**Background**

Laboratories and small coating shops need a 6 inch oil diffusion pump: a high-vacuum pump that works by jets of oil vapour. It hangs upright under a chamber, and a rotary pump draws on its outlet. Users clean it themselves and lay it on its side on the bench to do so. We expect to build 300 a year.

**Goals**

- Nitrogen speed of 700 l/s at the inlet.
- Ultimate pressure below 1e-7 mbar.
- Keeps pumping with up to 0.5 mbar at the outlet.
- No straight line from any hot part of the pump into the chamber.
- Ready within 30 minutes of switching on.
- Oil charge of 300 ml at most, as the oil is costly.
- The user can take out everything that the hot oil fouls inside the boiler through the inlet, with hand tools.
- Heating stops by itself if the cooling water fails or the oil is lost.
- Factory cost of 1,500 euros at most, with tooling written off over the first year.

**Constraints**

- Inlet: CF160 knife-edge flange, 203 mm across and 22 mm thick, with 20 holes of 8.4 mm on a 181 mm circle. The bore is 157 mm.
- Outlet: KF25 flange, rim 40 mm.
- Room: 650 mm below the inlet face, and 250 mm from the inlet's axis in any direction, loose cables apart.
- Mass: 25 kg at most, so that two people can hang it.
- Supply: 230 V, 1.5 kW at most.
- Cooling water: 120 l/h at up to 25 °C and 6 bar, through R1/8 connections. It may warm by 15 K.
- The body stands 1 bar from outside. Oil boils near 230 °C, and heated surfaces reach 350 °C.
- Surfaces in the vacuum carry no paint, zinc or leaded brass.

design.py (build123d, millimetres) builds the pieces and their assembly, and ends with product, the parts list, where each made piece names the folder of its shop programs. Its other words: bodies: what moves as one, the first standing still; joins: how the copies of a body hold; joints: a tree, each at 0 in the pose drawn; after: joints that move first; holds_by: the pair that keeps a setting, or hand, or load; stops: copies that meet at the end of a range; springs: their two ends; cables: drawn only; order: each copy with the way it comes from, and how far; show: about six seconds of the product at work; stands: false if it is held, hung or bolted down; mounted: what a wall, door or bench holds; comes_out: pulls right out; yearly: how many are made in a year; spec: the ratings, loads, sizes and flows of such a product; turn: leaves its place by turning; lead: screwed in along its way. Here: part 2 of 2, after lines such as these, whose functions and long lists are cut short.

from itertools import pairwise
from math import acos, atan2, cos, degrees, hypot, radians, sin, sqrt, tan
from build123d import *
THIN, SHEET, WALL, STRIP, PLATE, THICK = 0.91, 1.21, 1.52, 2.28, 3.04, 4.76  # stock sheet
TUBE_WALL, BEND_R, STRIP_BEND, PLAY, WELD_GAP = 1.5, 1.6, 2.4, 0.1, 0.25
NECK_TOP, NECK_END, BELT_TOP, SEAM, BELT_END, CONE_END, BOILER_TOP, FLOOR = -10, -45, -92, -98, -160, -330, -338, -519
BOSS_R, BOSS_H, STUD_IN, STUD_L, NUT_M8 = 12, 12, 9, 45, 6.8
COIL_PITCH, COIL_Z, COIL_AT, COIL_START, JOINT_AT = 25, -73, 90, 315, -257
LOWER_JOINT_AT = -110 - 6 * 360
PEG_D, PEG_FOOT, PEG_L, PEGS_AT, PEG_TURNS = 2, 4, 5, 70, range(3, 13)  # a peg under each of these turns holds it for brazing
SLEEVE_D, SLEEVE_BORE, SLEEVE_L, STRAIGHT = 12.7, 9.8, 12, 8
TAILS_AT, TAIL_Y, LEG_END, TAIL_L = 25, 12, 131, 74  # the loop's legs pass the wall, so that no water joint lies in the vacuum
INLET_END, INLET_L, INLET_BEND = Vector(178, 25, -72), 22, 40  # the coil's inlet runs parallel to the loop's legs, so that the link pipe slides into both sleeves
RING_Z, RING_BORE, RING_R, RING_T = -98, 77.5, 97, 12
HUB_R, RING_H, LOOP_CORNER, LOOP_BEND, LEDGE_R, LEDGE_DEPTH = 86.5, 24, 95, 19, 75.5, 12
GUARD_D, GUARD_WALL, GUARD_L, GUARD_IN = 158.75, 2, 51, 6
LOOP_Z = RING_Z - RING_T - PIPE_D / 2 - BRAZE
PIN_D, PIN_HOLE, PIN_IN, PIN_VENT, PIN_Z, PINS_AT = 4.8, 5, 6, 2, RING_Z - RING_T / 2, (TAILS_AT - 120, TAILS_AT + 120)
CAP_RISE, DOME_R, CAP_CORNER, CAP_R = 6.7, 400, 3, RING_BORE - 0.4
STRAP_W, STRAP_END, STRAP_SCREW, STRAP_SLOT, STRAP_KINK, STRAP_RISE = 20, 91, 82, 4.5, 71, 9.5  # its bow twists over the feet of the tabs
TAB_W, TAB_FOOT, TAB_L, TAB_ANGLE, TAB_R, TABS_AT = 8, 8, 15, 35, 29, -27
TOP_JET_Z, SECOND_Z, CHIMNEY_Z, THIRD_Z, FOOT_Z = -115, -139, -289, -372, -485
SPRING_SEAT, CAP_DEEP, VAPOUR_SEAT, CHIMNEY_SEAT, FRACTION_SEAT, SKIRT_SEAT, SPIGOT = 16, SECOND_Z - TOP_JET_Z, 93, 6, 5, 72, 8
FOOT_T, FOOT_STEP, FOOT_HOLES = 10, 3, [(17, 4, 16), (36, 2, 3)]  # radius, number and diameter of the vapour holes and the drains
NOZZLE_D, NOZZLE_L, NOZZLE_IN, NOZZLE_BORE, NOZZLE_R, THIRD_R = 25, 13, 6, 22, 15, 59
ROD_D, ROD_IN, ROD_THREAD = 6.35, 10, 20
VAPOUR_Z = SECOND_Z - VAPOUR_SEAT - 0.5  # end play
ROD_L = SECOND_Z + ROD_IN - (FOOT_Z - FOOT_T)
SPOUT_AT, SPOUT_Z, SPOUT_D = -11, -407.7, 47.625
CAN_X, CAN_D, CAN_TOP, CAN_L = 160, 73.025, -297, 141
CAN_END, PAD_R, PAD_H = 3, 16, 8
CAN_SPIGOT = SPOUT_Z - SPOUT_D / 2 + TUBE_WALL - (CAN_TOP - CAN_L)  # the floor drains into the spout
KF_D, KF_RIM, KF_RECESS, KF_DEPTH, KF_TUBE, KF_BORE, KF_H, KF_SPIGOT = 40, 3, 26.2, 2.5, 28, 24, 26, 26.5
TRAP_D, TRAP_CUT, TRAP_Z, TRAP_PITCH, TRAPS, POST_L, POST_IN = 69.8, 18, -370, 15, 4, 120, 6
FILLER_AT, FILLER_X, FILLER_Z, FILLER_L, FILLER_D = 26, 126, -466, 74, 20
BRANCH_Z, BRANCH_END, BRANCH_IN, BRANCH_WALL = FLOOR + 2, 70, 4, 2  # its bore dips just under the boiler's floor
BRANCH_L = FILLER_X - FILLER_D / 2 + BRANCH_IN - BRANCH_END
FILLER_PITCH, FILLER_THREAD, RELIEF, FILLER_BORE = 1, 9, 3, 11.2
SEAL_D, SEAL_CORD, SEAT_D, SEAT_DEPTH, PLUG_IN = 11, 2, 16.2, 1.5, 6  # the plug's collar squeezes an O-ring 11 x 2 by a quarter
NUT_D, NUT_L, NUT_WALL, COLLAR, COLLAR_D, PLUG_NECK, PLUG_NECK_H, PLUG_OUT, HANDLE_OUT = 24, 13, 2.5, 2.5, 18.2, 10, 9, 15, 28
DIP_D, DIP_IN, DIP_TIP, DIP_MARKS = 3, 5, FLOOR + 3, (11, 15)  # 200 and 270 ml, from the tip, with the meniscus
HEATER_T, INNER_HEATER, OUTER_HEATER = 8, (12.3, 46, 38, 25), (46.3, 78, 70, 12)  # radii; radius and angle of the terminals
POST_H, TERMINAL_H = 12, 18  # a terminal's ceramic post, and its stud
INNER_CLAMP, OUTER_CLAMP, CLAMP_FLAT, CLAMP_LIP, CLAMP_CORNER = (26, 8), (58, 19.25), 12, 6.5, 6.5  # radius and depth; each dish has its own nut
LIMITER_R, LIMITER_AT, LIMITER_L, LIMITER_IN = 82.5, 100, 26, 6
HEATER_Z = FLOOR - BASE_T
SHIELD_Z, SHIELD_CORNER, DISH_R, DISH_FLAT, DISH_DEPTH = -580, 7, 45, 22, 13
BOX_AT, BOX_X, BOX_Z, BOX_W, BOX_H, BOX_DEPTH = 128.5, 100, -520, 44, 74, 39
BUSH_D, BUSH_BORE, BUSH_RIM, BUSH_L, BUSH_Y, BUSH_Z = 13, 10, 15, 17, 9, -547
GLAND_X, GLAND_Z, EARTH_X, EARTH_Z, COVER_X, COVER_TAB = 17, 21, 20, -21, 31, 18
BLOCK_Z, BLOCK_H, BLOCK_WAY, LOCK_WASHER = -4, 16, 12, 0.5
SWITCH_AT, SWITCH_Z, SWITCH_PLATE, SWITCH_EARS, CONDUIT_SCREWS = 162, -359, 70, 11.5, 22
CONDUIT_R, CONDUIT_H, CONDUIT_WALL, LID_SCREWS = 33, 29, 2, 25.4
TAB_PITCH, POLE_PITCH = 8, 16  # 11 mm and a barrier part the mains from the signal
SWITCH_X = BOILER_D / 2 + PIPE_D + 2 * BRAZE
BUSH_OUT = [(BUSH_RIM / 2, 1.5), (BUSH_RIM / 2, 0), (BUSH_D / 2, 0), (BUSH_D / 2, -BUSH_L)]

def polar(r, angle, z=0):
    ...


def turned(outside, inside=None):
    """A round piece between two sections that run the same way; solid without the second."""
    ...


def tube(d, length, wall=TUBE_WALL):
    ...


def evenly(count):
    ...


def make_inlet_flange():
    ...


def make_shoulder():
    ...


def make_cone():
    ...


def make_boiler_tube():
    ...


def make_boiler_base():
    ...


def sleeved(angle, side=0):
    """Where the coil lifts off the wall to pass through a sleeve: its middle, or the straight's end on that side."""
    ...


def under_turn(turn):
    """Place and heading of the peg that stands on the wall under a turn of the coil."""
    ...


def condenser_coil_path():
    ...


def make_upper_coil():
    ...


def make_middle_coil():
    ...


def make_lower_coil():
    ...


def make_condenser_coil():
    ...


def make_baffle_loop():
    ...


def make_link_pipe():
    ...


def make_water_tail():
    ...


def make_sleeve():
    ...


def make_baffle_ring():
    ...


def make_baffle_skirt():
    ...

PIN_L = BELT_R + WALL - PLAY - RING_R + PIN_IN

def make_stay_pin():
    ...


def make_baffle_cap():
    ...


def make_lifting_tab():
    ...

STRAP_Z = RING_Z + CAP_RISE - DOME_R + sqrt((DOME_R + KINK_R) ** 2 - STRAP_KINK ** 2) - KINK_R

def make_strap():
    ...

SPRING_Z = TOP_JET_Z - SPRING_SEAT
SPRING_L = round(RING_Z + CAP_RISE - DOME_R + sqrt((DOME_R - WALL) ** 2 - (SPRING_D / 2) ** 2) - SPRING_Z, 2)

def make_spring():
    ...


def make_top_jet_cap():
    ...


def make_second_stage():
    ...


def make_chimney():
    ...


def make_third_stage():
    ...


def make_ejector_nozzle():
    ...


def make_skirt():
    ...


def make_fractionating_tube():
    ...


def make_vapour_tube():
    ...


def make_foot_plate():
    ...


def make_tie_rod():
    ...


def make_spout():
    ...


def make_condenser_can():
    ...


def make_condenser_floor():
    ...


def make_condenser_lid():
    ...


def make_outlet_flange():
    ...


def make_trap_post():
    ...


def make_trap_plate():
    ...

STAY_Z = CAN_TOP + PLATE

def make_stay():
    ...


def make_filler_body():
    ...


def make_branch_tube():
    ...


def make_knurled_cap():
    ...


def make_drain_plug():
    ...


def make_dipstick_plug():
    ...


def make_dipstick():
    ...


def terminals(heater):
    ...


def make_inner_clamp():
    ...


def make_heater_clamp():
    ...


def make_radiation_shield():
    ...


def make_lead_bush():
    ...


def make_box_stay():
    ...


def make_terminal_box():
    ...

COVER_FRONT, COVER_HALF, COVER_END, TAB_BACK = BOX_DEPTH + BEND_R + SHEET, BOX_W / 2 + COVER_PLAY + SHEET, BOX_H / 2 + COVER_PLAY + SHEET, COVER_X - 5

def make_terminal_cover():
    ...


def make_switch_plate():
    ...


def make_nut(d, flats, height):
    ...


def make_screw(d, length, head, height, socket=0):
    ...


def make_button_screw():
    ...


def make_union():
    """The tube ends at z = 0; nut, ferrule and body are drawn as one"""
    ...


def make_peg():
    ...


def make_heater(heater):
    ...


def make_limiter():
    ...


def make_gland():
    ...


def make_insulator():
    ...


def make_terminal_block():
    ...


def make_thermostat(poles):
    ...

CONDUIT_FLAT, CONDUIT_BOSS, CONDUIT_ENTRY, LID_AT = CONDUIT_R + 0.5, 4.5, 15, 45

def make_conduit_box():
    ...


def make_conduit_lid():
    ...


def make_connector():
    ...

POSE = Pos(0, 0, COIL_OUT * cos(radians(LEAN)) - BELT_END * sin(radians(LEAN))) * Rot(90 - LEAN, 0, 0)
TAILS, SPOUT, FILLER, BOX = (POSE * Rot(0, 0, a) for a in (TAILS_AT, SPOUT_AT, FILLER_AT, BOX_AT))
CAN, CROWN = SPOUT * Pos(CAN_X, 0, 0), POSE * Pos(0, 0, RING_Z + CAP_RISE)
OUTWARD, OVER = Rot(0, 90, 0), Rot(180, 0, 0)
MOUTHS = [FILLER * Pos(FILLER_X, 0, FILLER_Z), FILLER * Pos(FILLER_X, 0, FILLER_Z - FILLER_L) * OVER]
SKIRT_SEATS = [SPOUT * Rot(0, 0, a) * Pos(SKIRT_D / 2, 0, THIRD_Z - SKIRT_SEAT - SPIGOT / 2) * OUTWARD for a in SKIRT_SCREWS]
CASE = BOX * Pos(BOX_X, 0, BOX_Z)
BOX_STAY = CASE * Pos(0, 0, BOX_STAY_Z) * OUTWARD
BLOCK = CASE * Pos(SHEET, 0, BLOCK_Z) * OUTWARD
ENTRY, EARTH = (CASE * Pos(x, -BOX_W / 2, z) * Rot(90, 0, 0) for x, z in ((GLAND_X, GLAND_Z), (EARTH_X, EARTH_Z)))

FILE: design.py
SWITCH = POSE * Rot(0, 0, SWITCH_AT) * Pos(SWITCH_X + THICK, 0, SWITCH_Z) * Plane.YZ.location
CONDUIT_GLAND = SWITCH * Pos(0, -CONDUIT_FLAT, CONDUIT_ENTRY) * Rot(90, 0, 0)
PAD = CAN * Pos(0, 0, CAN_TOP - CAN_L - CAN_END - PAD_H) * Rot(0, 0, 120) * OVER
CONNECTOR = POSE * Pos(155, 30, -450) * Rot(0, 0, 200) * Rot(-60, 0, 0)
CONTACTS = [POSE * Pos(x, 136, -506) * Rot(-90, 0, 0) for x in (14, 3)]
CLAMP_Z = HEATER_Z - HEATER_T
LIMITER = POSE * Rot(0, 0, LIMITER_AT) * Pos(LIMITER_R, 0, HEATER_Z)


def facing(place, heading):
    return POSE * Plane(place, z_dir=heading).location


CROSSING, _, OUTLET = condenser_coil_path()
WATER = [TAILS * Pos(LEG_END + TAIL_L, TAIL_Y, LOOP_Z) * OUTWARD, facing(OUTLET @ 1, OUTLET % 1)]  # in at the baffle, out at the condenser
SLEEVES = [facing(*sleeved(JOINT_AT)), facing(*sleeved(LOWER_JOINT_AT)), facing(CROSSING @ 0 - (CROSSING % 0) * PLAY, CROSSING % 0),
           *[TAILS * Pos(LEG_END, y, LOOP_Z) * OUTWARD for y in (TAIL_Y, -TAIL_Y)], facing(INLET_END, polar(1, TAILS_AT))]
PEGS = [facing(*under_turn(turn)) for turn in PEG_TURNS]

if __name__ == "__main__":
    sleeve, tail, union, pin, tab, trap = make_sleeve(), make_water_tail(), make_union(), make_stay_pin(), make_lifting_tab(), make_trap_plate()
    cap, seal, bush, gland, nut_m8 = make_knurled_cap(), Torus((SEAL_D + SEAL_CORD) / 2, SEAL_CORD / 2), make_lead_bush(), make_gland(), make_nut(8, 13, NUT_M8)
    socket_screw, switch_screw, box_screw = make_screw(4, 8, 7, 4, 3), make_screw(3, 5, 5.6, 2.4), make_screw(4, 6, 8, 3.1)
    block_screw, cover_screw, nut_m3, contact = make_screw(3, 20, 5.6, 2.4), make_screw(2.9, 6.5, 5.5, 2.4), make_nut(3, 5.5, 2.4), turned([(1, 0), (1, -9), (0.5, -9), (0.5, -18)])
    assembly = Compound(children=[
        POSE * make_inlet_flange(),  # Inlet flange-1
        POSE * make_shoulder(),  # Shoulder-1
        POSE * make_cone(),  # Cone-1
        SPOUT * Pos(0, 0, BOILER_TOP) * make_boiler_tube(),  # Boiler tube-1
        FILLER * Pos(0, 0, FLOOR) * make_boiler_base(),  # Boiler base-1
        POSE * make_upper_coil(),  # Upper coil-1
        POSE * make_middle_coil(),  # Middle coil-1
        POSE * make_lower_coil(),  # Lower coil-1
        POSE * make_condenser_coil(),  # Condenser coil-1
        *[place * Pos(0, 0, SLEEVE_L / 2) * sleeve for place in SLEEVES],  # Sleeve
        *[place * make_peg() for place in PEGS],  # Coil peg
        WATER[0] * tail,  # Water tail-1
        TAILS * make_link_pipe(),  # Link pipe-1
        *[place * union for place in WATER],  # Union
        TAILS * Pos(0, 0, RING_Z) * make_baffle_ring(),  # Baffle ring-1
        POSE * Pos(0, 0, RING_Z - RING_H + GUARD_IN) * make_baffle_skirt(),  # Baffle skirt-1
        TAILS * Pos(0, 0, LOOP_Z) * make_baffle_loop(),  # Baffle loop-1
        *[POSE * Rot(0, 0, a) * Pos(RING_R - PIN_IN + PIN_L, 0, PIN_Z) * OUTWARD * pin for a in PINS_AT],  # Stay pin
        CROWN * make_baffle_cap(),  # Baffle cap-1
        *[CROWN * Rot(0, 0, TABS_AT + a) * Pos(0, 0, -DOME_R) * Rot(0, degrees(TAB_R / DOME_R), 0) * Pos(0, 0, DOME_R) * tab for a in evenly(2)],  # Lifting tab
        TAILS * Pos(0, 0, STRAP_Z) * Rot(0, 0, -90) * make_strap(),  # Strap-1
        *[TAILS * Pos(0, y, STRAP_Z + STRIP) * make_screw(4, 10, 7, 4, 3) for y in (-STRAP_SCREW, STRAP_SCREW)],  # Strap screw
        POSE * Pos(0, 0, SPRING_Z) * make_spring(),  # Spring-1
        POSE * Pos(0, 0, TOP_JET_Z) * make_top_jet_cap(),  # Top jet cap-1
        POSE * Pos(0, 0, SECOND_Z) * make_second_stage(),  # Second stage-1
        POSE * Pos(0, 0, CHIMNEY_Z) * make_chimney(),  # Chimney-1
        SPOUT * Pos(0, 0, THIRD_Z) * make_third_stage(),  # Third stage-1
        SPOUT * Pos(THIRD_R, 0, SPOUT_Z) * OUTWARD * make_ejector_nozzle(),  # Ejector nozzle-1
        FILLER * Pos(0, 0, THIRD_Z - SKIRT_SEAT) * make_skirt(),  # Skirt-1
        *[place * make_button_screw() for place in SKIRT_SEATS],  # Skirt screw
        POSE * Pos(0, 0, THIRD_Z - FRACTION_SEAT) * make_fractionating_tube(),  # Fractionating tube-1
        POSE * Pos(0, 0, VAPOUR_Z) * make_vapour_tube(),  # Vapour tube-1
        POSE * Pos(0, 0, FOOT_Z) * make_foot_plate(),  # Foot plate-1
        POSE * Pos(0, 0, SECOND_Z + ROD_IN) * make_tie_rod(),  # Tie rod-1
        POSE * Pos(0, 0, FOOT_Z) * make_nut(6, 10, 5.2),  # Rod nut-1
        SPOUT * Pos(0, 0, SPOUT_Z) * make_spout(),  # Spout-1
        CAN * Pos(0, 0, CAN_TOP) * make_condenser_can(),  # Condenser can-1
        CAN * Pos(0, 0, CAN_TOP - CAN_L) * Rot(0, 0, 120) * make_condenser_floor(),  # Condenser floor-1
        CAN * Pos(0, 0, CAN_TOP) * make_condenser_lid(),  # Condenser lid-1
        CAN * Pos(0, 0, STAY_Z + KF_H) * make_outlet_flange(),  # Outlet flange-1
        CAN * Pos(0, 0, CAN_TOP - CAN_L + CAN_SPIGOT - POST_IN) * make_trap_post(),  # Trap post-1
        *[CAN * Pos(0, 0, TRAP_Z + TRAP_PITCH * k) * Rot(0, 0, 180 * k) * trap for k in range(TRAPS)],  # Trap plate
        SPOUT * Pos(0, 0, STAY_Z) * make_stay(),  # Stay-1
        MOUTHS[0] * make_filler_body(),  # Filler body-1
        FILLER * Pos(BRANCH_END + BRANCH_L, 0, BRANCH_Z) * OUTWARD * make_branch_tube(),  # Branch tube-1
        *[mouth * Pos(0, 0, -SEAT_DEPTH / 2) * seal for mouth in MOUTHS],  # O-ring
        *[mouth * Pos(0, 0, COLLAR) * cap for mouth in MOUTHS],  # Knurled cap
        MOUTHS[0] * make_dipstick_plug(),  # Dipstick plug-1
        MOUTHS[0] * Pos(0, 0, DIP_TIP - FILLER_Z) * make_dipstick(),  # Dipstick-1
        MOUTHS[1] * make_drain_plug(),  # Drain plug-1
        POSE * Pos(0, 0, HEATER_Z - BOSS_H + STUD_IN) * turned([(4, 0), (4, -STUD_L)]),  # Heater stud-1
        BOX * Pos(0, 0, HEATER_Z) * make_heater(INNER_HEATER),  # Inner heater-1
        BOX * Pos(0, 0, HEATER_Z) * make_heater(OUTER_HEATER),  # Outer heater-1
        BOX * Pos(0, 0, CLAMP_Z) * make_inner_clamp(),  # Inner clamp-1
        BOX * Pos(0, 0, CLAMP_Z) * make_heater_clamp(),  # Heater clamp-1
        *[POSE * Pos(0, 0, z) * OVER * nut_m8 for z in (CLAMP_Z - INNER_CLAMP[1] - PLATE, CLAMP_Z - OUTER_CLAMP[1] - PLATE, SHIELD_Z + DISH_DEPTH)],  # Stud nut
        LIMITER * make_limiter(),  # Boiler cut-out-1
        POSE * Pos(0, 0, SHIELD_Z) * make_radiation_shield(),  # Radiation shield-1
        CASE * make_terminal_box(),  # Terminal box-1
        *[BOX * Pos(BOX_X + SHEET, y, BUSH_Z) * OUTWARD * bush for y in (-BUSH_Y, BUSH_Y)],  # Lead bush
        *[BOX * Pos(BOX_X + SHEET + BUSH_OUT[0][1], y, BUSH_Z) * OUTWARD * make_insulator() for y in (-BUSH_Y, BUSH_Y)],  # Lead grommet
        BOX_STAY * make_box_stay(),  # Box stay-1
        BLOCK * make_terminal_block(),  # Terminal block-1
        *[BLOCK * Pos(0, y, BLOCK_H) * block_screw for y in (-BLOCK_WAY / 2, BLOCK_WAY / 2)],  # Block screw
        *[BLOCK * Pos(0, y, -SHEET) * OVER * nut_m3 for y in (-BLOCK_WAY / 2, BLOCK_WAY / 2)],  # Block nut
        ENTRY * gland,  # Supply gland-1
        ENTRY * Pos(0, 0, -SHEET) * OVER * make_nut(16, 19, 3),  # Gland nut-1
        *[place * make_screw(4, 8, 8, 3.1) for place in (EARTH, BOX_STAY * Pos(0, 0, SHEET + LOCK_WASHER))],  # Earth screw
        *[place * tube(8, LOCK_WASHER, 1.85) for place in (EARTH * Pos(0, 0, -SHEET), BOX_STAY * Pos(0, 0, SHEET + LOCK_WASHER))],  # Lock washer
        EARTH * Pos(0, 0, -SHEET - LOCK_WASHER) * OVER * make_nut(4, 7, 3.2),  # Earth nut-1
        CASE * make_terminal_cover(),  # Terminal cover-1
        *[CASE * Pos(COVER_X, side * COVER_HALF, 0) * Rot(-90 * side, 0, 0) * cover_screw for side in (-1, 1)],  # Cover screw
        SWITCH * Pos(0, 0, -THICK) * make_switch_plate(),  # Switch plate-1
        SWITCH * make_thermostat(2),  # Cooling switch-1
        PAD * make_thermostat(1),  # Ready switch-1
        *[place * Pos(x, 0, 1) * switch_screw for place in (SWITCH, PAD) for x in (-SWITCH_EARS, SWITCH_EARS)],  # Switch screw
        SWITCH * make_conduit_box(),  # Conduit box-1
        *[SWITCH * Pos(x, 0, CONDUIT_WALL) * box_screw for x in (-CONDUIT_SCREWS, CONDUIT_SCREWS)],  # Conduit screw
        CONDUIT_GLAND * gland,  # Conduit gland-1
        CONDUIT_GLAND * Pos(0, 0, -CONDUIT_BOSS) * OVER * make_nut(16, 19, 3),  # Conduit nut-1
        SWITCH * Pos(0, 0, CONDUIT_H) * make_conduit_lid(),  # Conduit lid-1
        *[SWITCH * Pos(polar(LID_SCREWS, LID_AT + a, CONDUIT_H + CONDUIT_WALL)) * socket_screw for a in evenly(2)],  # Lid screw
        CONNECTOR * make_connector(),  # Ready connector-1
        *[place * contact for place in CONTACTS],  # Signal pin
    ])


def at(frame, x=0, y=0, z=0):
    return [round(v, 3) for v in (frame * Pos(x, y, z)).position]


def move(frame, x=0, y=0, z=0):
    return [round(v, 6) for v in (frame * Pos(x, y, z)).position - frame.position]


def way(frame):
    return move(frame, z=1)


def made(material, finish, *names):
    return {name: {"folder": name.lower().replace(" ", "_"), "material": material, "finish": finish} for name in names}


def thread(male, d, pitch, start, end):
    return {"male": male, "d": d, "pitch": pitch, "from": start, "to": end}


def lead(d, finish, *points):
    """A cable through points of the product."""
    places = [Vector(*p) for p in points]
    return {"d": d, "finish": finish, "through": [["pump", list(p), list((places[min(k + 1, len(places) - 1)] - places[max(k - 1, 0)]).normalized())] for k, p in enumerate(places)]}


def put(names, frame=POSE, toward=(0, 0, 1), travel=60):
    return {"put": names.split(", "), "from": move(frame, *toward), "travel": travel}


def group(name, *steps):
    return {"group": name, "steps": list(steps)}


def joined(how, *pairs):
    return [[*pair.split(" + "), how] for pair in pairs]


pieces = {
    **made("stainless steel 304L", "stainless steel", "Inlet flange", "Shoulder", "Cone", "Boiler tube", "Upper coil", "Middle coil", "Lower coil", "Condenser coil", "Baffle loop", "Water tail", "Link pipe", "Sleeve",
           "Stay pin", "Spout", "Condenser can", "Condenser floor", "Condenser lid", "Outlet flange", "Trap post", "Trap plate", "Stay", "Filler body", "Branch tube", "Switch plate", "Box stay"),
    **made("stainless steel 304", "stainless steel", "Strap", "Spring", "Tie rod", "Knurled cap", "Dipstick plug", "Dipstick", "Drain plug", "Inner clamp", "Heater clamp", "Lead bush", "Terminal box", "Terminal cover"),
    **made("stainless steel 304", "bronze", "Radiation shield"),
    **made("mild steel S235", "nickel", "Boiler base", "Chimney", "Skirt", "Fractionating tube", "Vapour tube", "Foot plate"),
    **made("copper", "nickel", "Baffle ring", "Baffle skirt"),
    **made("aluminium 3003-H14", "aluminium", "Baffle cap"),
    **made("aluminium 5052-H32", "aluminium", "Lifting tab"),
    **made("aluminium 6061-T6", "aluminium", "Top jet cap", "Second stage", "Third stage", "Ejector nozzle"),
    **{name: {"bought": size, "finish": "stainless steel", "material": "stainless steel 304"} for name, size in {
        "Strap screw": "ISO4762 M4x10", "Rod nut": "ISO4032 M6", "Heater stud": "ROD M8x45", "Stud nut": "ISO4032 M8", "Block screw": "ISO7045 M3x20", "Block nut": "ISO4032 M3",
        "Earth screw": "ISO7045 M4x8", "Earth nut": "ISO4032 M4", "Cover screw": "TAPPING 2.9x6.5", "Switch screw": "ISO7045 M3x5", "Conduit screw": "ISO7045 M4x6", "Lid screw": "ISO4762 M4x8",
        "Skirt screw": "ISO7380 M3x6"}.items()},
    "Union": {"bought": "compression stud coupling, 3/8 inch tube to R1/8", "material": "stainless steel 316", "finish": "stainless steel", "grams": 35},
    "Coil peg": {"bought": "flanged weld pin 2 x 5", "material": "stainless steel 304", "finish": "stainless steel", "grams": 0.1},
    "O-ring": {"bought": "ORING 11x2", "material": "rubber FKM", "finish": "black rubber"},
    "Inner heater": {"bought": "sheathed ring heater 230 V 350 W", "material": "stainless steel 304", "finish": "blackened steel", "grams": 250},
    "Outer heater": {"bought": "sheathed ring heater 230 V 1000 W", "material": "stainless steel 304", "finish": "blackened steel", "grams": 500},
    "Terminal block": {"bought": "ceramic terminal block, 3 ways, 400 V 16 A", "material": "ceramic steatite", "finish": "white ceramic", "grams": 30},
    "Lock washer": {"bought": "toothed lock washer DIN 6798 A 4.3", "material": "stainless steel 304", "finish": "stainless steel", "grams": 0.1},
    "Lead grommet": {"bought": "ceramic lead-through bush 9.8 x 5.5 x 20", "material": "ceramic steatite", "finish": "white ceramic", "grams": 3},
    "Supply gland": {"bought": "GLAND M16", "material": "brass C360", "finish": "brass"},
    "Gland nut": {"bought": "gland locknut M16 x 1.5", "material": "brass C360", "finish": "brass", "grams": 3, "threads": [thread(False, 16, 1.5, [0, 0, 0], [0, 0, 3])]},
    "Conduit gland": {"bought": "GLAND M16", "finish": "black plastic"},
    "Conduit nut": {"bought": "gland locknut M16 x 1.5", "material": "PA6", "finish": "black plastic", "grams": 1, "threads": [thread(False, 16, 1.5, [0, 0, 0], [0, 0, 3])]},
    "Cooling switch": {"bought": "thermal cut-out switch 250 V 16 A, opens at 50 C, with a signal contact behind a barrier", "finish": "black plastic", "grams": 14},
    "Boiler cut-out": {"bought": "ceramic thermal cut-out on an M4 stud, 250 V 10 A, opens at 320 C and stays open", "material": "stainless steel 304", "finish": "stainless steel", "grams": 6,
                       "threads": [thread(True, 4, 0.7, [0, 0, 0], [0, 0, LIMITER_IN])]},
    "Ready switch": {"bought": "thermostat switch 24 V 1 A, closes at 60 C", "finish": "black plastic", "grams": 6},
    "Conduit box": {"bought": "round conduit box 66 x 29 with M4 inserts", "material": "PVC", "finish": "black plastic", "grams": 35, "threads": [
        thread(False, 4, 0.7, polar(LID_SCREWS, LID_AT + a, CONDUIT_H), polar(LID_SCREWS, LID_AT + a, CONDUIT_H - 12)) for a in evenly(2)]},
    "Conduit lid": {"bought": "lid for a round conduit box 66", "material": "PVC", "finish": "black plastic", "grams": 10},
    "Ready connector": {"bought": "2-pin cable plug 24 V 3 A", "finish": "black plastic", "grams": 2},
    "Signal pin": {"bought": "crimp pin plug 1 mm, 24 V", "material": "brass C260", "finish": "tin", "grams": 0.2},
}
pieces["Filler body"]["threads"] = [thread(True, FILLER_D, FILLER_PITCH, [0, 0, z], [0, 0, z - FILLER_THREAD]) for z in (0, FILLER_THREAD - FILLER_L)]
pieces["Knurled cap"]["threads"] = [thread(False, FILLER_D, FILLER_PITCH, [0, 0, -COLLAR], [0, 0, NUT_WALL - NUT_L])]
pieces["Tie rod"]["threads"] = [thread(True, 6, 1, [0, 0, z], [0, 0, z - ROD_THREAD]) for z in (0, ROD_THREAD - ROD_L)]
pieces["Foot plate"]["threads"] = [thread(False, 6, 1, [0, 0, 0], [0, 0, -FOOT_T])]
pieces["Top jet cap"]["threads"] = [thread(False, 6, 1, [0, 0, CAP_DEEP], [0, 0, CAP_DEEP + ROD_IN + 3])]

BELOW, OUT, SIDE = (0, 0, -1), (1, 0, 0), (0, -1, 0)
BRAID, TURNS_OFF = "#e4dfcc plastic", 360 * (NUT_L - NUT_WALL - COLLAR) / FILLER_PITCH
DIP_LIFT = FILLER_Z - DIP_TIP + 5
CAP_LIFTED = 360 * (DIP_LIFT + HANDLE_OUT + NUT_L) / FILLER_PITCH  # off its thread, the cap is lifted clear of the dipstick
UPPER, LOWER = ([at(BLOCK, x, y * BLOCK_WAY, BLOCK_H / 2) for y in (-1, 0, 1)] for x in (-10, 10))  # live, switched live, neutral
INNER, OUTER = ([at(BOX, p.X, p.Y, HEATER_Z - HEATER_T - TERMINAL_H + 1) for p in terminals(heater)] for heater in (INNER_HEATER, OUTER_HEATER))
CUT_OUT = [at(LIMITER, 0, y, -LIMITER_L) for y in (2, -2)]
THROUGH = [[LOWER[k + 1], *[at(BOX, x, y, BUSH_Z + up) for x, up in ((BOX_X + 14, 3), (BOX_X + 5, 0), (BOX_X - BUSH_L - 2, 0))]] for k, y in enumerate((-BUSH_Y, BUSH_Y))]
SIGNAL = at(POSE, -5, 160, -506)
# The supply comes from the installation's fused isolator; the live core goes through the cooling switch and the boiler's cut-out to the heaters.
# From the block to the heaters the cores are nickel in mica and glass braid, for 550 C; the others are silicone under glass braid.
# Their lugs, and the three-hole seals of the glands, are left out
cables = [
    lead(7, BRAID, [-20, 730, 3.5], [-10, 660, 3.5], [-65, 605, 3.5], [-125, 645, 3.5], [-130, 720, 3.5], [-85, 760, 3.5], [-45, 715, 15], [-28, 650, 85], [-22, 615, 165], [-15, 570, 208],
         at(ENTRY, 0, 1.4, 48), at(ENTRY, 0, 1.4, 25), at(ENTRY, 0, 1.4, -8)),
    lead(2.5, "brown plastic", at(ENTRY, 0, 1.4, -8), at(CASE, 12, -10, 14), UPPER[0]),
    lead(2.5, "blue plastic", at(ENTRY, 0, 1.4, -8), at(CASE, 14, 8, 18), UPPER[2]),
    lead(2.5, "green plastic", at(ENTRY, 0, 1.4, -8), at(CASE, 25, -10, 4), at(CASE, 25, -10, -14), at(EARTH, 0, 0, -7)),
    *[lead(2.8, BRAID, UPPER[k], at(CASE, 12, -6 + 4 * k, 16), at(ENTRY, x, -3.2, -8), at(ENTRY, x, -3.2, 25), at(POSE, -16 - 5 * k, 140, -490), at(POSE, -30 - 4 * k, 168 - 8 * k, -480),
           at(POSE, -62, 150 - 8 * k, -465), at(POSE, -112 + 6 * k, 96, -455), at(CONDUIT_GLAND, x, 2, 50), at(CONDUIT_GLAND, x, 2, 25), at(CONDUIT_GLAND, x, 2, -10), at(SWITCH, 10 * k - 5, -8, 23), at(SWITCH, 10 * k - 5, 2, 23), at(SWITCH, (k - 0.5) * TAB_PITCH, POLE_PITCH / 2, 15))
      for k, x in enumerate((-1.5, 1.5))],
    lead(4, BRAID, *THROUGH[0], at(LIMITER, -4, 18, -LIMITER_L), at(LIMITER, 0, 6, -LIMITER_L - 6), CUT_OUT[0]),
    lead(4, BRAID, CUT_OUT[1], at(LIMITER, -4, -2, -LIMITER_L - 8), at(LIMITER, -12, 8, -LIMITER_L - 6), OUTER[0]),
    lead(4, BRAID, *THROUGH[1], OUTER[1]),
    *[lead(4, BRAID, outer, inner) for outer, inner in zip(OUTER, INNER)],
    lead(3.5, "white plastic", *[at(CONDUIT_GLAND, 0, -2, z) for z in (-14, 25, 55)], at(POSE, -122, 82, -475), at(POSE, -88, 135, -495), at(POSE, -35, 152, -506), SIGNAL),
    *[lead(1.6, colour, *points) for k, colour in enumerate(("white plastic", "black plastic")) for points in (
        (at(SWITCH, (k - 0.5) * TAB_PITCH, -POLE_PITCH / 2, 15), at(CONDUIT_GLAND, 0, -2, -14)), (SIGNAL, at(CONTACTS[k], 0, 0, 12), at(CONTACTS[k])))],
    *[lead(2.2, "white plastic", at(PAD, side * TAB_PITCH / 2, 0, 15), at(POSE, 191, -26 + side, -464), at(POSE, 201, 5, -460 + side), at(CONNECTOR, -28, 2 * side), at(CONNECTOR, -12, 2 * side))
      for side in (-1, 1)],
]

product = {
    "name": "Oil diffusion pump DN160 CF",
    "yearly": 300,
    "pieces": pieces,
    "stands": False,
    "mounted": ["Inlet flange-1"],  # at work it hangs upright from this flange
    "bodies": {"pump": ["Inlet flange-1"], "filler cap": ["Knurled cap-1"], "dipstick": ["Dipstick plug-1", "Dipstick-1"], "drain cap": ["Knurled cap-2"], "drain plug": ["Drain plug-1"]},
    "joins": [
        # TIG welds, from inside where the torch reaches, with 309L filler at the mild steel base
        *joined("weld", "Cone-1 + Boiler tube-1", "Cone-1 + Shoulder-1", "Shoulder-1 + Inlet flange-1", "Boiler tube-1 + Boiler base-1", "Spout-1 + Boiler tube-1", "Spout-1 + Condenser can-1",
                "Condenser can-1 + Condenser floor-1", "Condenser can-1 + Condenser lid-1", "Condenser lid-1 + Outlet flange-1", "Condenser floor-1 + Trap post-1", "Stay-1 + Condenser lid-1",
                "Stay-1 + Cone-1", "Baffle loop-1 + Cone-1", "Box stay-1 + Boiler base-1", "Branch tube-1 + Boiler base-1", "Branch tube-1 + Filler body-1", *[f"Trap plate-{k + 1} + Trap post-1" for k in range(TRAPS)],
                *[f"{'Cone-1' if under_turn(turn)[0].Z > BOILER_TOP else 'Boiler tube-1'} + Coil peg-{k + 1}" for k, turn in enumerate(PEG_TURNS)],
                *[pair for k in (1, 2) for pair in (f"Stay pin-{k} + Cone-1", f"Lifting tab-{k} + Baffle cap-1")]),
        # brazed by torch with a silver filler free of zinc and cadmium
        *joined("solder", "Upper coil-1 + Shoulder-1", "Middle coil-1 + Cone-1", "Lower coil-1 + Cone-1", "Lower coil-1 + Boiler tube-1", "Condenser coil-1 + Condenser can-1", "Baffle loop-1 + Baffle ring-1",
                "Baffle skirt-1 + Baffle ring-1", "Lower coil-1 + Spout-1", *[f"Trap plate-{k + 1} + Condenser can-1" for k in range(TRAPS)],
                "Sleeve-1 + Upper coil-1", "Sleeve-1 + Middle coil-1", "Sleeve-2 + Middle coil-1", "Sleeve-2 + Lower coil-1", "Sleeve-3 + Lower coil-1", "Sleeve-3 + Condenser coil-1",
                "Sleeve-4 + Water tail-1", "Sleeve-5 + Link pipe-1", "Sleeve-6 + Link pipe-1", "Sleeve-6 + Upper coil-1",
                "Switch plate-1 + Lower coil-1", "Dipstick-1 + Dipstick plug-1",
                *[pair for k in (1, 2) for pair in (f"Stay pin-{k} + Baffle ring-1", f"Sleeve-{k + 3} + Baffle loop-1",
                                                    f"Lead bush-{k} + Terminal box-1", f"Lead bush-{k} + Radiation shield-1")]),
        ["Ejector nozzle-1", "Third stage-1", "press"],  # the spigot is knurled, and drawn plain
        # set in ceramic cement
        *joined("glue", "Lead grommet-1 + Lead bush-1", "Lead grommet-2 + Lead bush-2"),
        # each union's nut swages its ferrule onto the tube, and can be undone
        *joined("crimp", "Union-1 + Water tail-1", "Union-2 + Condenser coil-1"),
    ],
    "joints": [
        *[{"name": name, "type": "screw", "on": "pump", "moves": f"{name} cap", "at": at(mouth), "axis": way(mouth), "pitch": FILLER_PITCH, "range": [0, turns], "comes_out": True}
          for name, mouth, turns in zip(("filler", "drain"), MOUTHS, (CAP_LIFTED, TURNS_OFF))],
        {"name": "dip", "type": "slide", "on": "pump", "moves": "dipstick", "at": at(MOUTHS[0]), "axis": way(MOUTHS[0]), "range": [0, DIP_LIFT], "comes_out": True,
         "after": {"filler": CAP_LIFTED}, "holds_by": ["Knurled cap-1", "Dipstick plug-1"]},
        {"name": "unplug", "type": "slide", "on": "pump", "moves": "drain plug", "at": at(MOUTHS[1]), "axis": way(MOUTHS[1]), "range": [0, PLUG_IN + 10], "comes_out": True,
         "after": {"drain": TURNS_OFF}, "holds_by": ["Knurled cap-2", "Drain plug-1"]},
    ],
    "stops": [{"joint": "dip", "at": 0, "between": ["Dipstick plug-1", "Filler body-1"]}, {"joint": "unplug", "at": 0, "between": ["Drain plug-1", "Filler body-1"]}],
    "springs": [{"copy": "Spring-1", "from": ["pump", at(POSE, z=SPRING_Z)], "to": ["pump", at(POSE, z=SPRING_Z + SPRING_L)]}],
    "cables": cables,
    "order": [
        put("Cone-1"), put("Boiler tube-1", toward=BELOW),
        group("baffle ring", put("Baffle ring-1"), put("Baffle loop-1", toward=BELOW), put("Baffle skirt-1", toward=BELOW)),
        {"put": ["@baffle ring"], "path": [move(TAILS, -12), move(POSE, z=90)]},
        *[put(f"Stay pin-{k + 1}", POSE, polar(1, a)) for k, a in enumerate(PINS_AT)],
        put("Shoulder-1"), {"put": ["Middle coil-1"], "path": [move(POSE, z=-2 * COIL_PITCH), move(POSE, z=-400)], "lead": COIL_PITCH, "at": at(POSE)},
        put("Sleeve-4, Sleeve-5", TAILS, OUT), put("Sleeve-1", SLEEVES[0], BELOW, 15), put("Sleeve-2", SLEEVES[1], travel=15),
        {"put": ["Upper coil-1"], "path": [move(POSE, z=0.3), move(POSE, z=120)], "lead": COIL_PITCH, "at": at(POSE)},
        {"put": ["Lower coil-1"], "path": [move(POSE, z=-0.3), move(POSE, z=-280)], "lead": COIL_PITCH, "at": at(POSE)},
        *[{"put": [f"Coil peg-{k + 1}"], "path": [move(POSE, z=-2), move(place, z=15)]} for k, place in enumerate(PEGS)],
        put("Inlet flange-1"), put("Spout-1", SPOUT, OUT), put("Sleeve-3", SLEEVES[2], travel=30),
        group("condenser", put("Condenser floor-1"), put("Trap post-1"), put("Condenser can-1", travel=150), *[put(f"Trap plate-{k + 1}", travel=80) for k in range(TRAPS)],
              put("Condenser coil-1", travel=100), put("Condenser lid-1"), put("Outlet flange-1")),
        {"put": ["@condenser"], "path": [move(SLEEVES[2], z=10), move(SPOUT, 80)]},
        put("Stay-1", SPOUT, SIDE), put("Boiler base-1", toward=BELOW), put("Branch tube-1", FILLER, OUT), put("Filler body-1", FILLER, OUT), put("Box stay-1", BOX, OUT),
        put("Water tail-1", TAILS, OUT), put("Sleeve-6", TAILS, OUT), put("Link pipe-1", TAILS, OUT), put("Switch plate-1", SWITCH),
        group("jet stack", put("Third stage-1"), put("Ejector nozzle-1", SPOUT, OUT), put("Skirt-1", toward=BELOW),
              *[put(f"Skirt screw-{k + 1}", place) for k, place in enumerate(SKIRT_SEATS)], put("Chimney-1"), put("Second stage-1"),
              put("Vapour tube-1", toward=BELOW, travel=300), put("Fractionating tube-1", toward=BELOW, travel=150),
              group("rod", put("Tie rod-1"), put("Rod nut-1", toward=BELOW), put("Foot plate-1", toward=BELOW)), put("@rod", toward=BELOW, travel=400), put("Top jet cap-1")),
        put("@jet stack", travel=530), put("Spring-1", travel=140),  # the stack is turned until its notch drops over the branch tube
        group("baffle cap", put("Baffle cap-1"), put("Lifting tab-1, Lifting tab-2")), put("@baffle cap", travel=180),
        {"put": ["Strap-1"], "turn": {"at": at(TAILS, 0, 105, -125), "axis": move(TAILS, 1), "angle": -35}, "path": [move(TAILS, 0, -40, 28), move(POSE, z=100)]},
        *[{"put": [f"Strap screw-{k + 1}"], "path": [move(POSE, z=14), move(TAILS, 0, y), move(POSE, z=100)]} for k, y in enumerate((15, -15))],
        *[put(name, toward=BELOW) for name in ("Heater stud-1", "Boiler cut-out-1", "Inner heater-1", "Inner clamp-1", "Stud nut-1", "Outer heater-1", "Heater clamp-1", "Stud nut-2")],
        group("shield", put("Radiation shield-1"), put("Terminal box-1", BOX, OUT), put("Lead bush-1, Lead bush-2", BOX, OUT),
              put("Lead grommet-1, Lead grommet-2", BOX, OUT), put("Earth screw-1", EARTH),
              put("Lock washer-1", EARTH, BELOW, 12), put("Earth nut-1", EARTH, BELOW, 12), put("Terminal block-1", BLOCK), put("Block screw-1, Block screw-2", BLOCK), put("Block nut-1, Block nut-2", BLOCK, BELOW, 6),
              put("Supply gland-1", ENTRY), put("Gland nut-1", ENTRY, BELOW, 12)), put("@shield", toward=BELOW, travel=120), put("Stud nut-3", toward=BELOW),
        put("Lock washer-2", BOX, OUT), put("Earth screw-2", BOX, OUT),
        group("conduit box", put("Conduit box-1", SWITCH), put("Conduit gland-1", CONDUIT_GLAND, travel=15), put("Conduit nut-1", CONDUIT_GLAND, BELOW, 12)), put("@conduit box", SWITCH),
        put("Cooling switch-1", SWITCH), put("Switch screw-1, Switch screw-2, Conduit screw-1, Conduit screw-2", SWITCH),
        put("Ready switch-1", PAD, travel=20), put("Switch screw-3, Switch screw-4", PAD, travel=20), put("Ready connector-1, Signal pin-1, Signal pin-2", POSE, (0, 1, 0)),
        put("Conduit lid-1", SWITCH), put("Lid screw-1, Lid screw-2", SWITCH), put("Terminal cover-1", BOX, OUT), put("Cover screw-1", CASE, SIDE, 12), put("Cover screw-2", CASE, (0, 1, 0), 12),
        put("O-ring-2", MOUTHS[1]), put("Drain plug-1", MOUTHS[1]), put("Knurled cap-2", MOUTHS[1]), put("O-ring-1", MOUTHS[0]),
        group("dipstick", put("Dipstick plug-1"), put("Dipstick-1", toward=BELOW)), put("@dipstick", MOUTHS[0]), put("Knurled cap-1", MOUTHS[0]),
        *[put(f"Union-{k + 1}", port, travel=30) for k, port in enumerate(WATER)],
    ],
    "show": [{"move": {"filler": CAP_LIFTED}, "seconds": 1.5}, {"move": {"dip": DIP_LIFT}, "seconds": 1.5}, {"move": {"dip": 0}, "seconds": 1.5}, {"move": {"filler": 0}, "seconds": 1.5}],
    "spec": {
        "mates": [["Inlet flange-1", "CF160 flange", at(POSE), way(POSE)], ["Outlet flange-1", "KF25 flange", at(CAN, z=STAY_Z + KF_H), way(POSE)]],
        "vacuum": ["Inlet flange-1", "Shoulder-1", "Cone-1", "Boiler tube-1", "Boiler base-1", "Spout-1", "Condenser can-1", "Condenser floor-1", "Condenser lid-1",
                   "Outlet flange-1", "Branch tube-1", "Filler body-1"],
        "mbar": 1e-9, "volts": 230, "watts": 1350, "grams": 21000, "hot": {"Inner heater-1": 350, "Outer heater-1": 350, "Boiler cut-out-1": 260},
        "loads": [{"in": name, "bar": 6} for name in ("Middle coil-1", "Baffle loop-1")],  # all water pipes are of this tube
        "flows": [{"of": "water", "bar": 6, "in": at(WATER[0], z=15), "out": at(WATER[1], z=15), "bore": 6},
                  {"of": "gas", "bar": 0.001, "in": at(POSE, z=-5), "out": at(CAN, z=STAY_Z + KF_H - 5), "bore": 10}],
    },
}
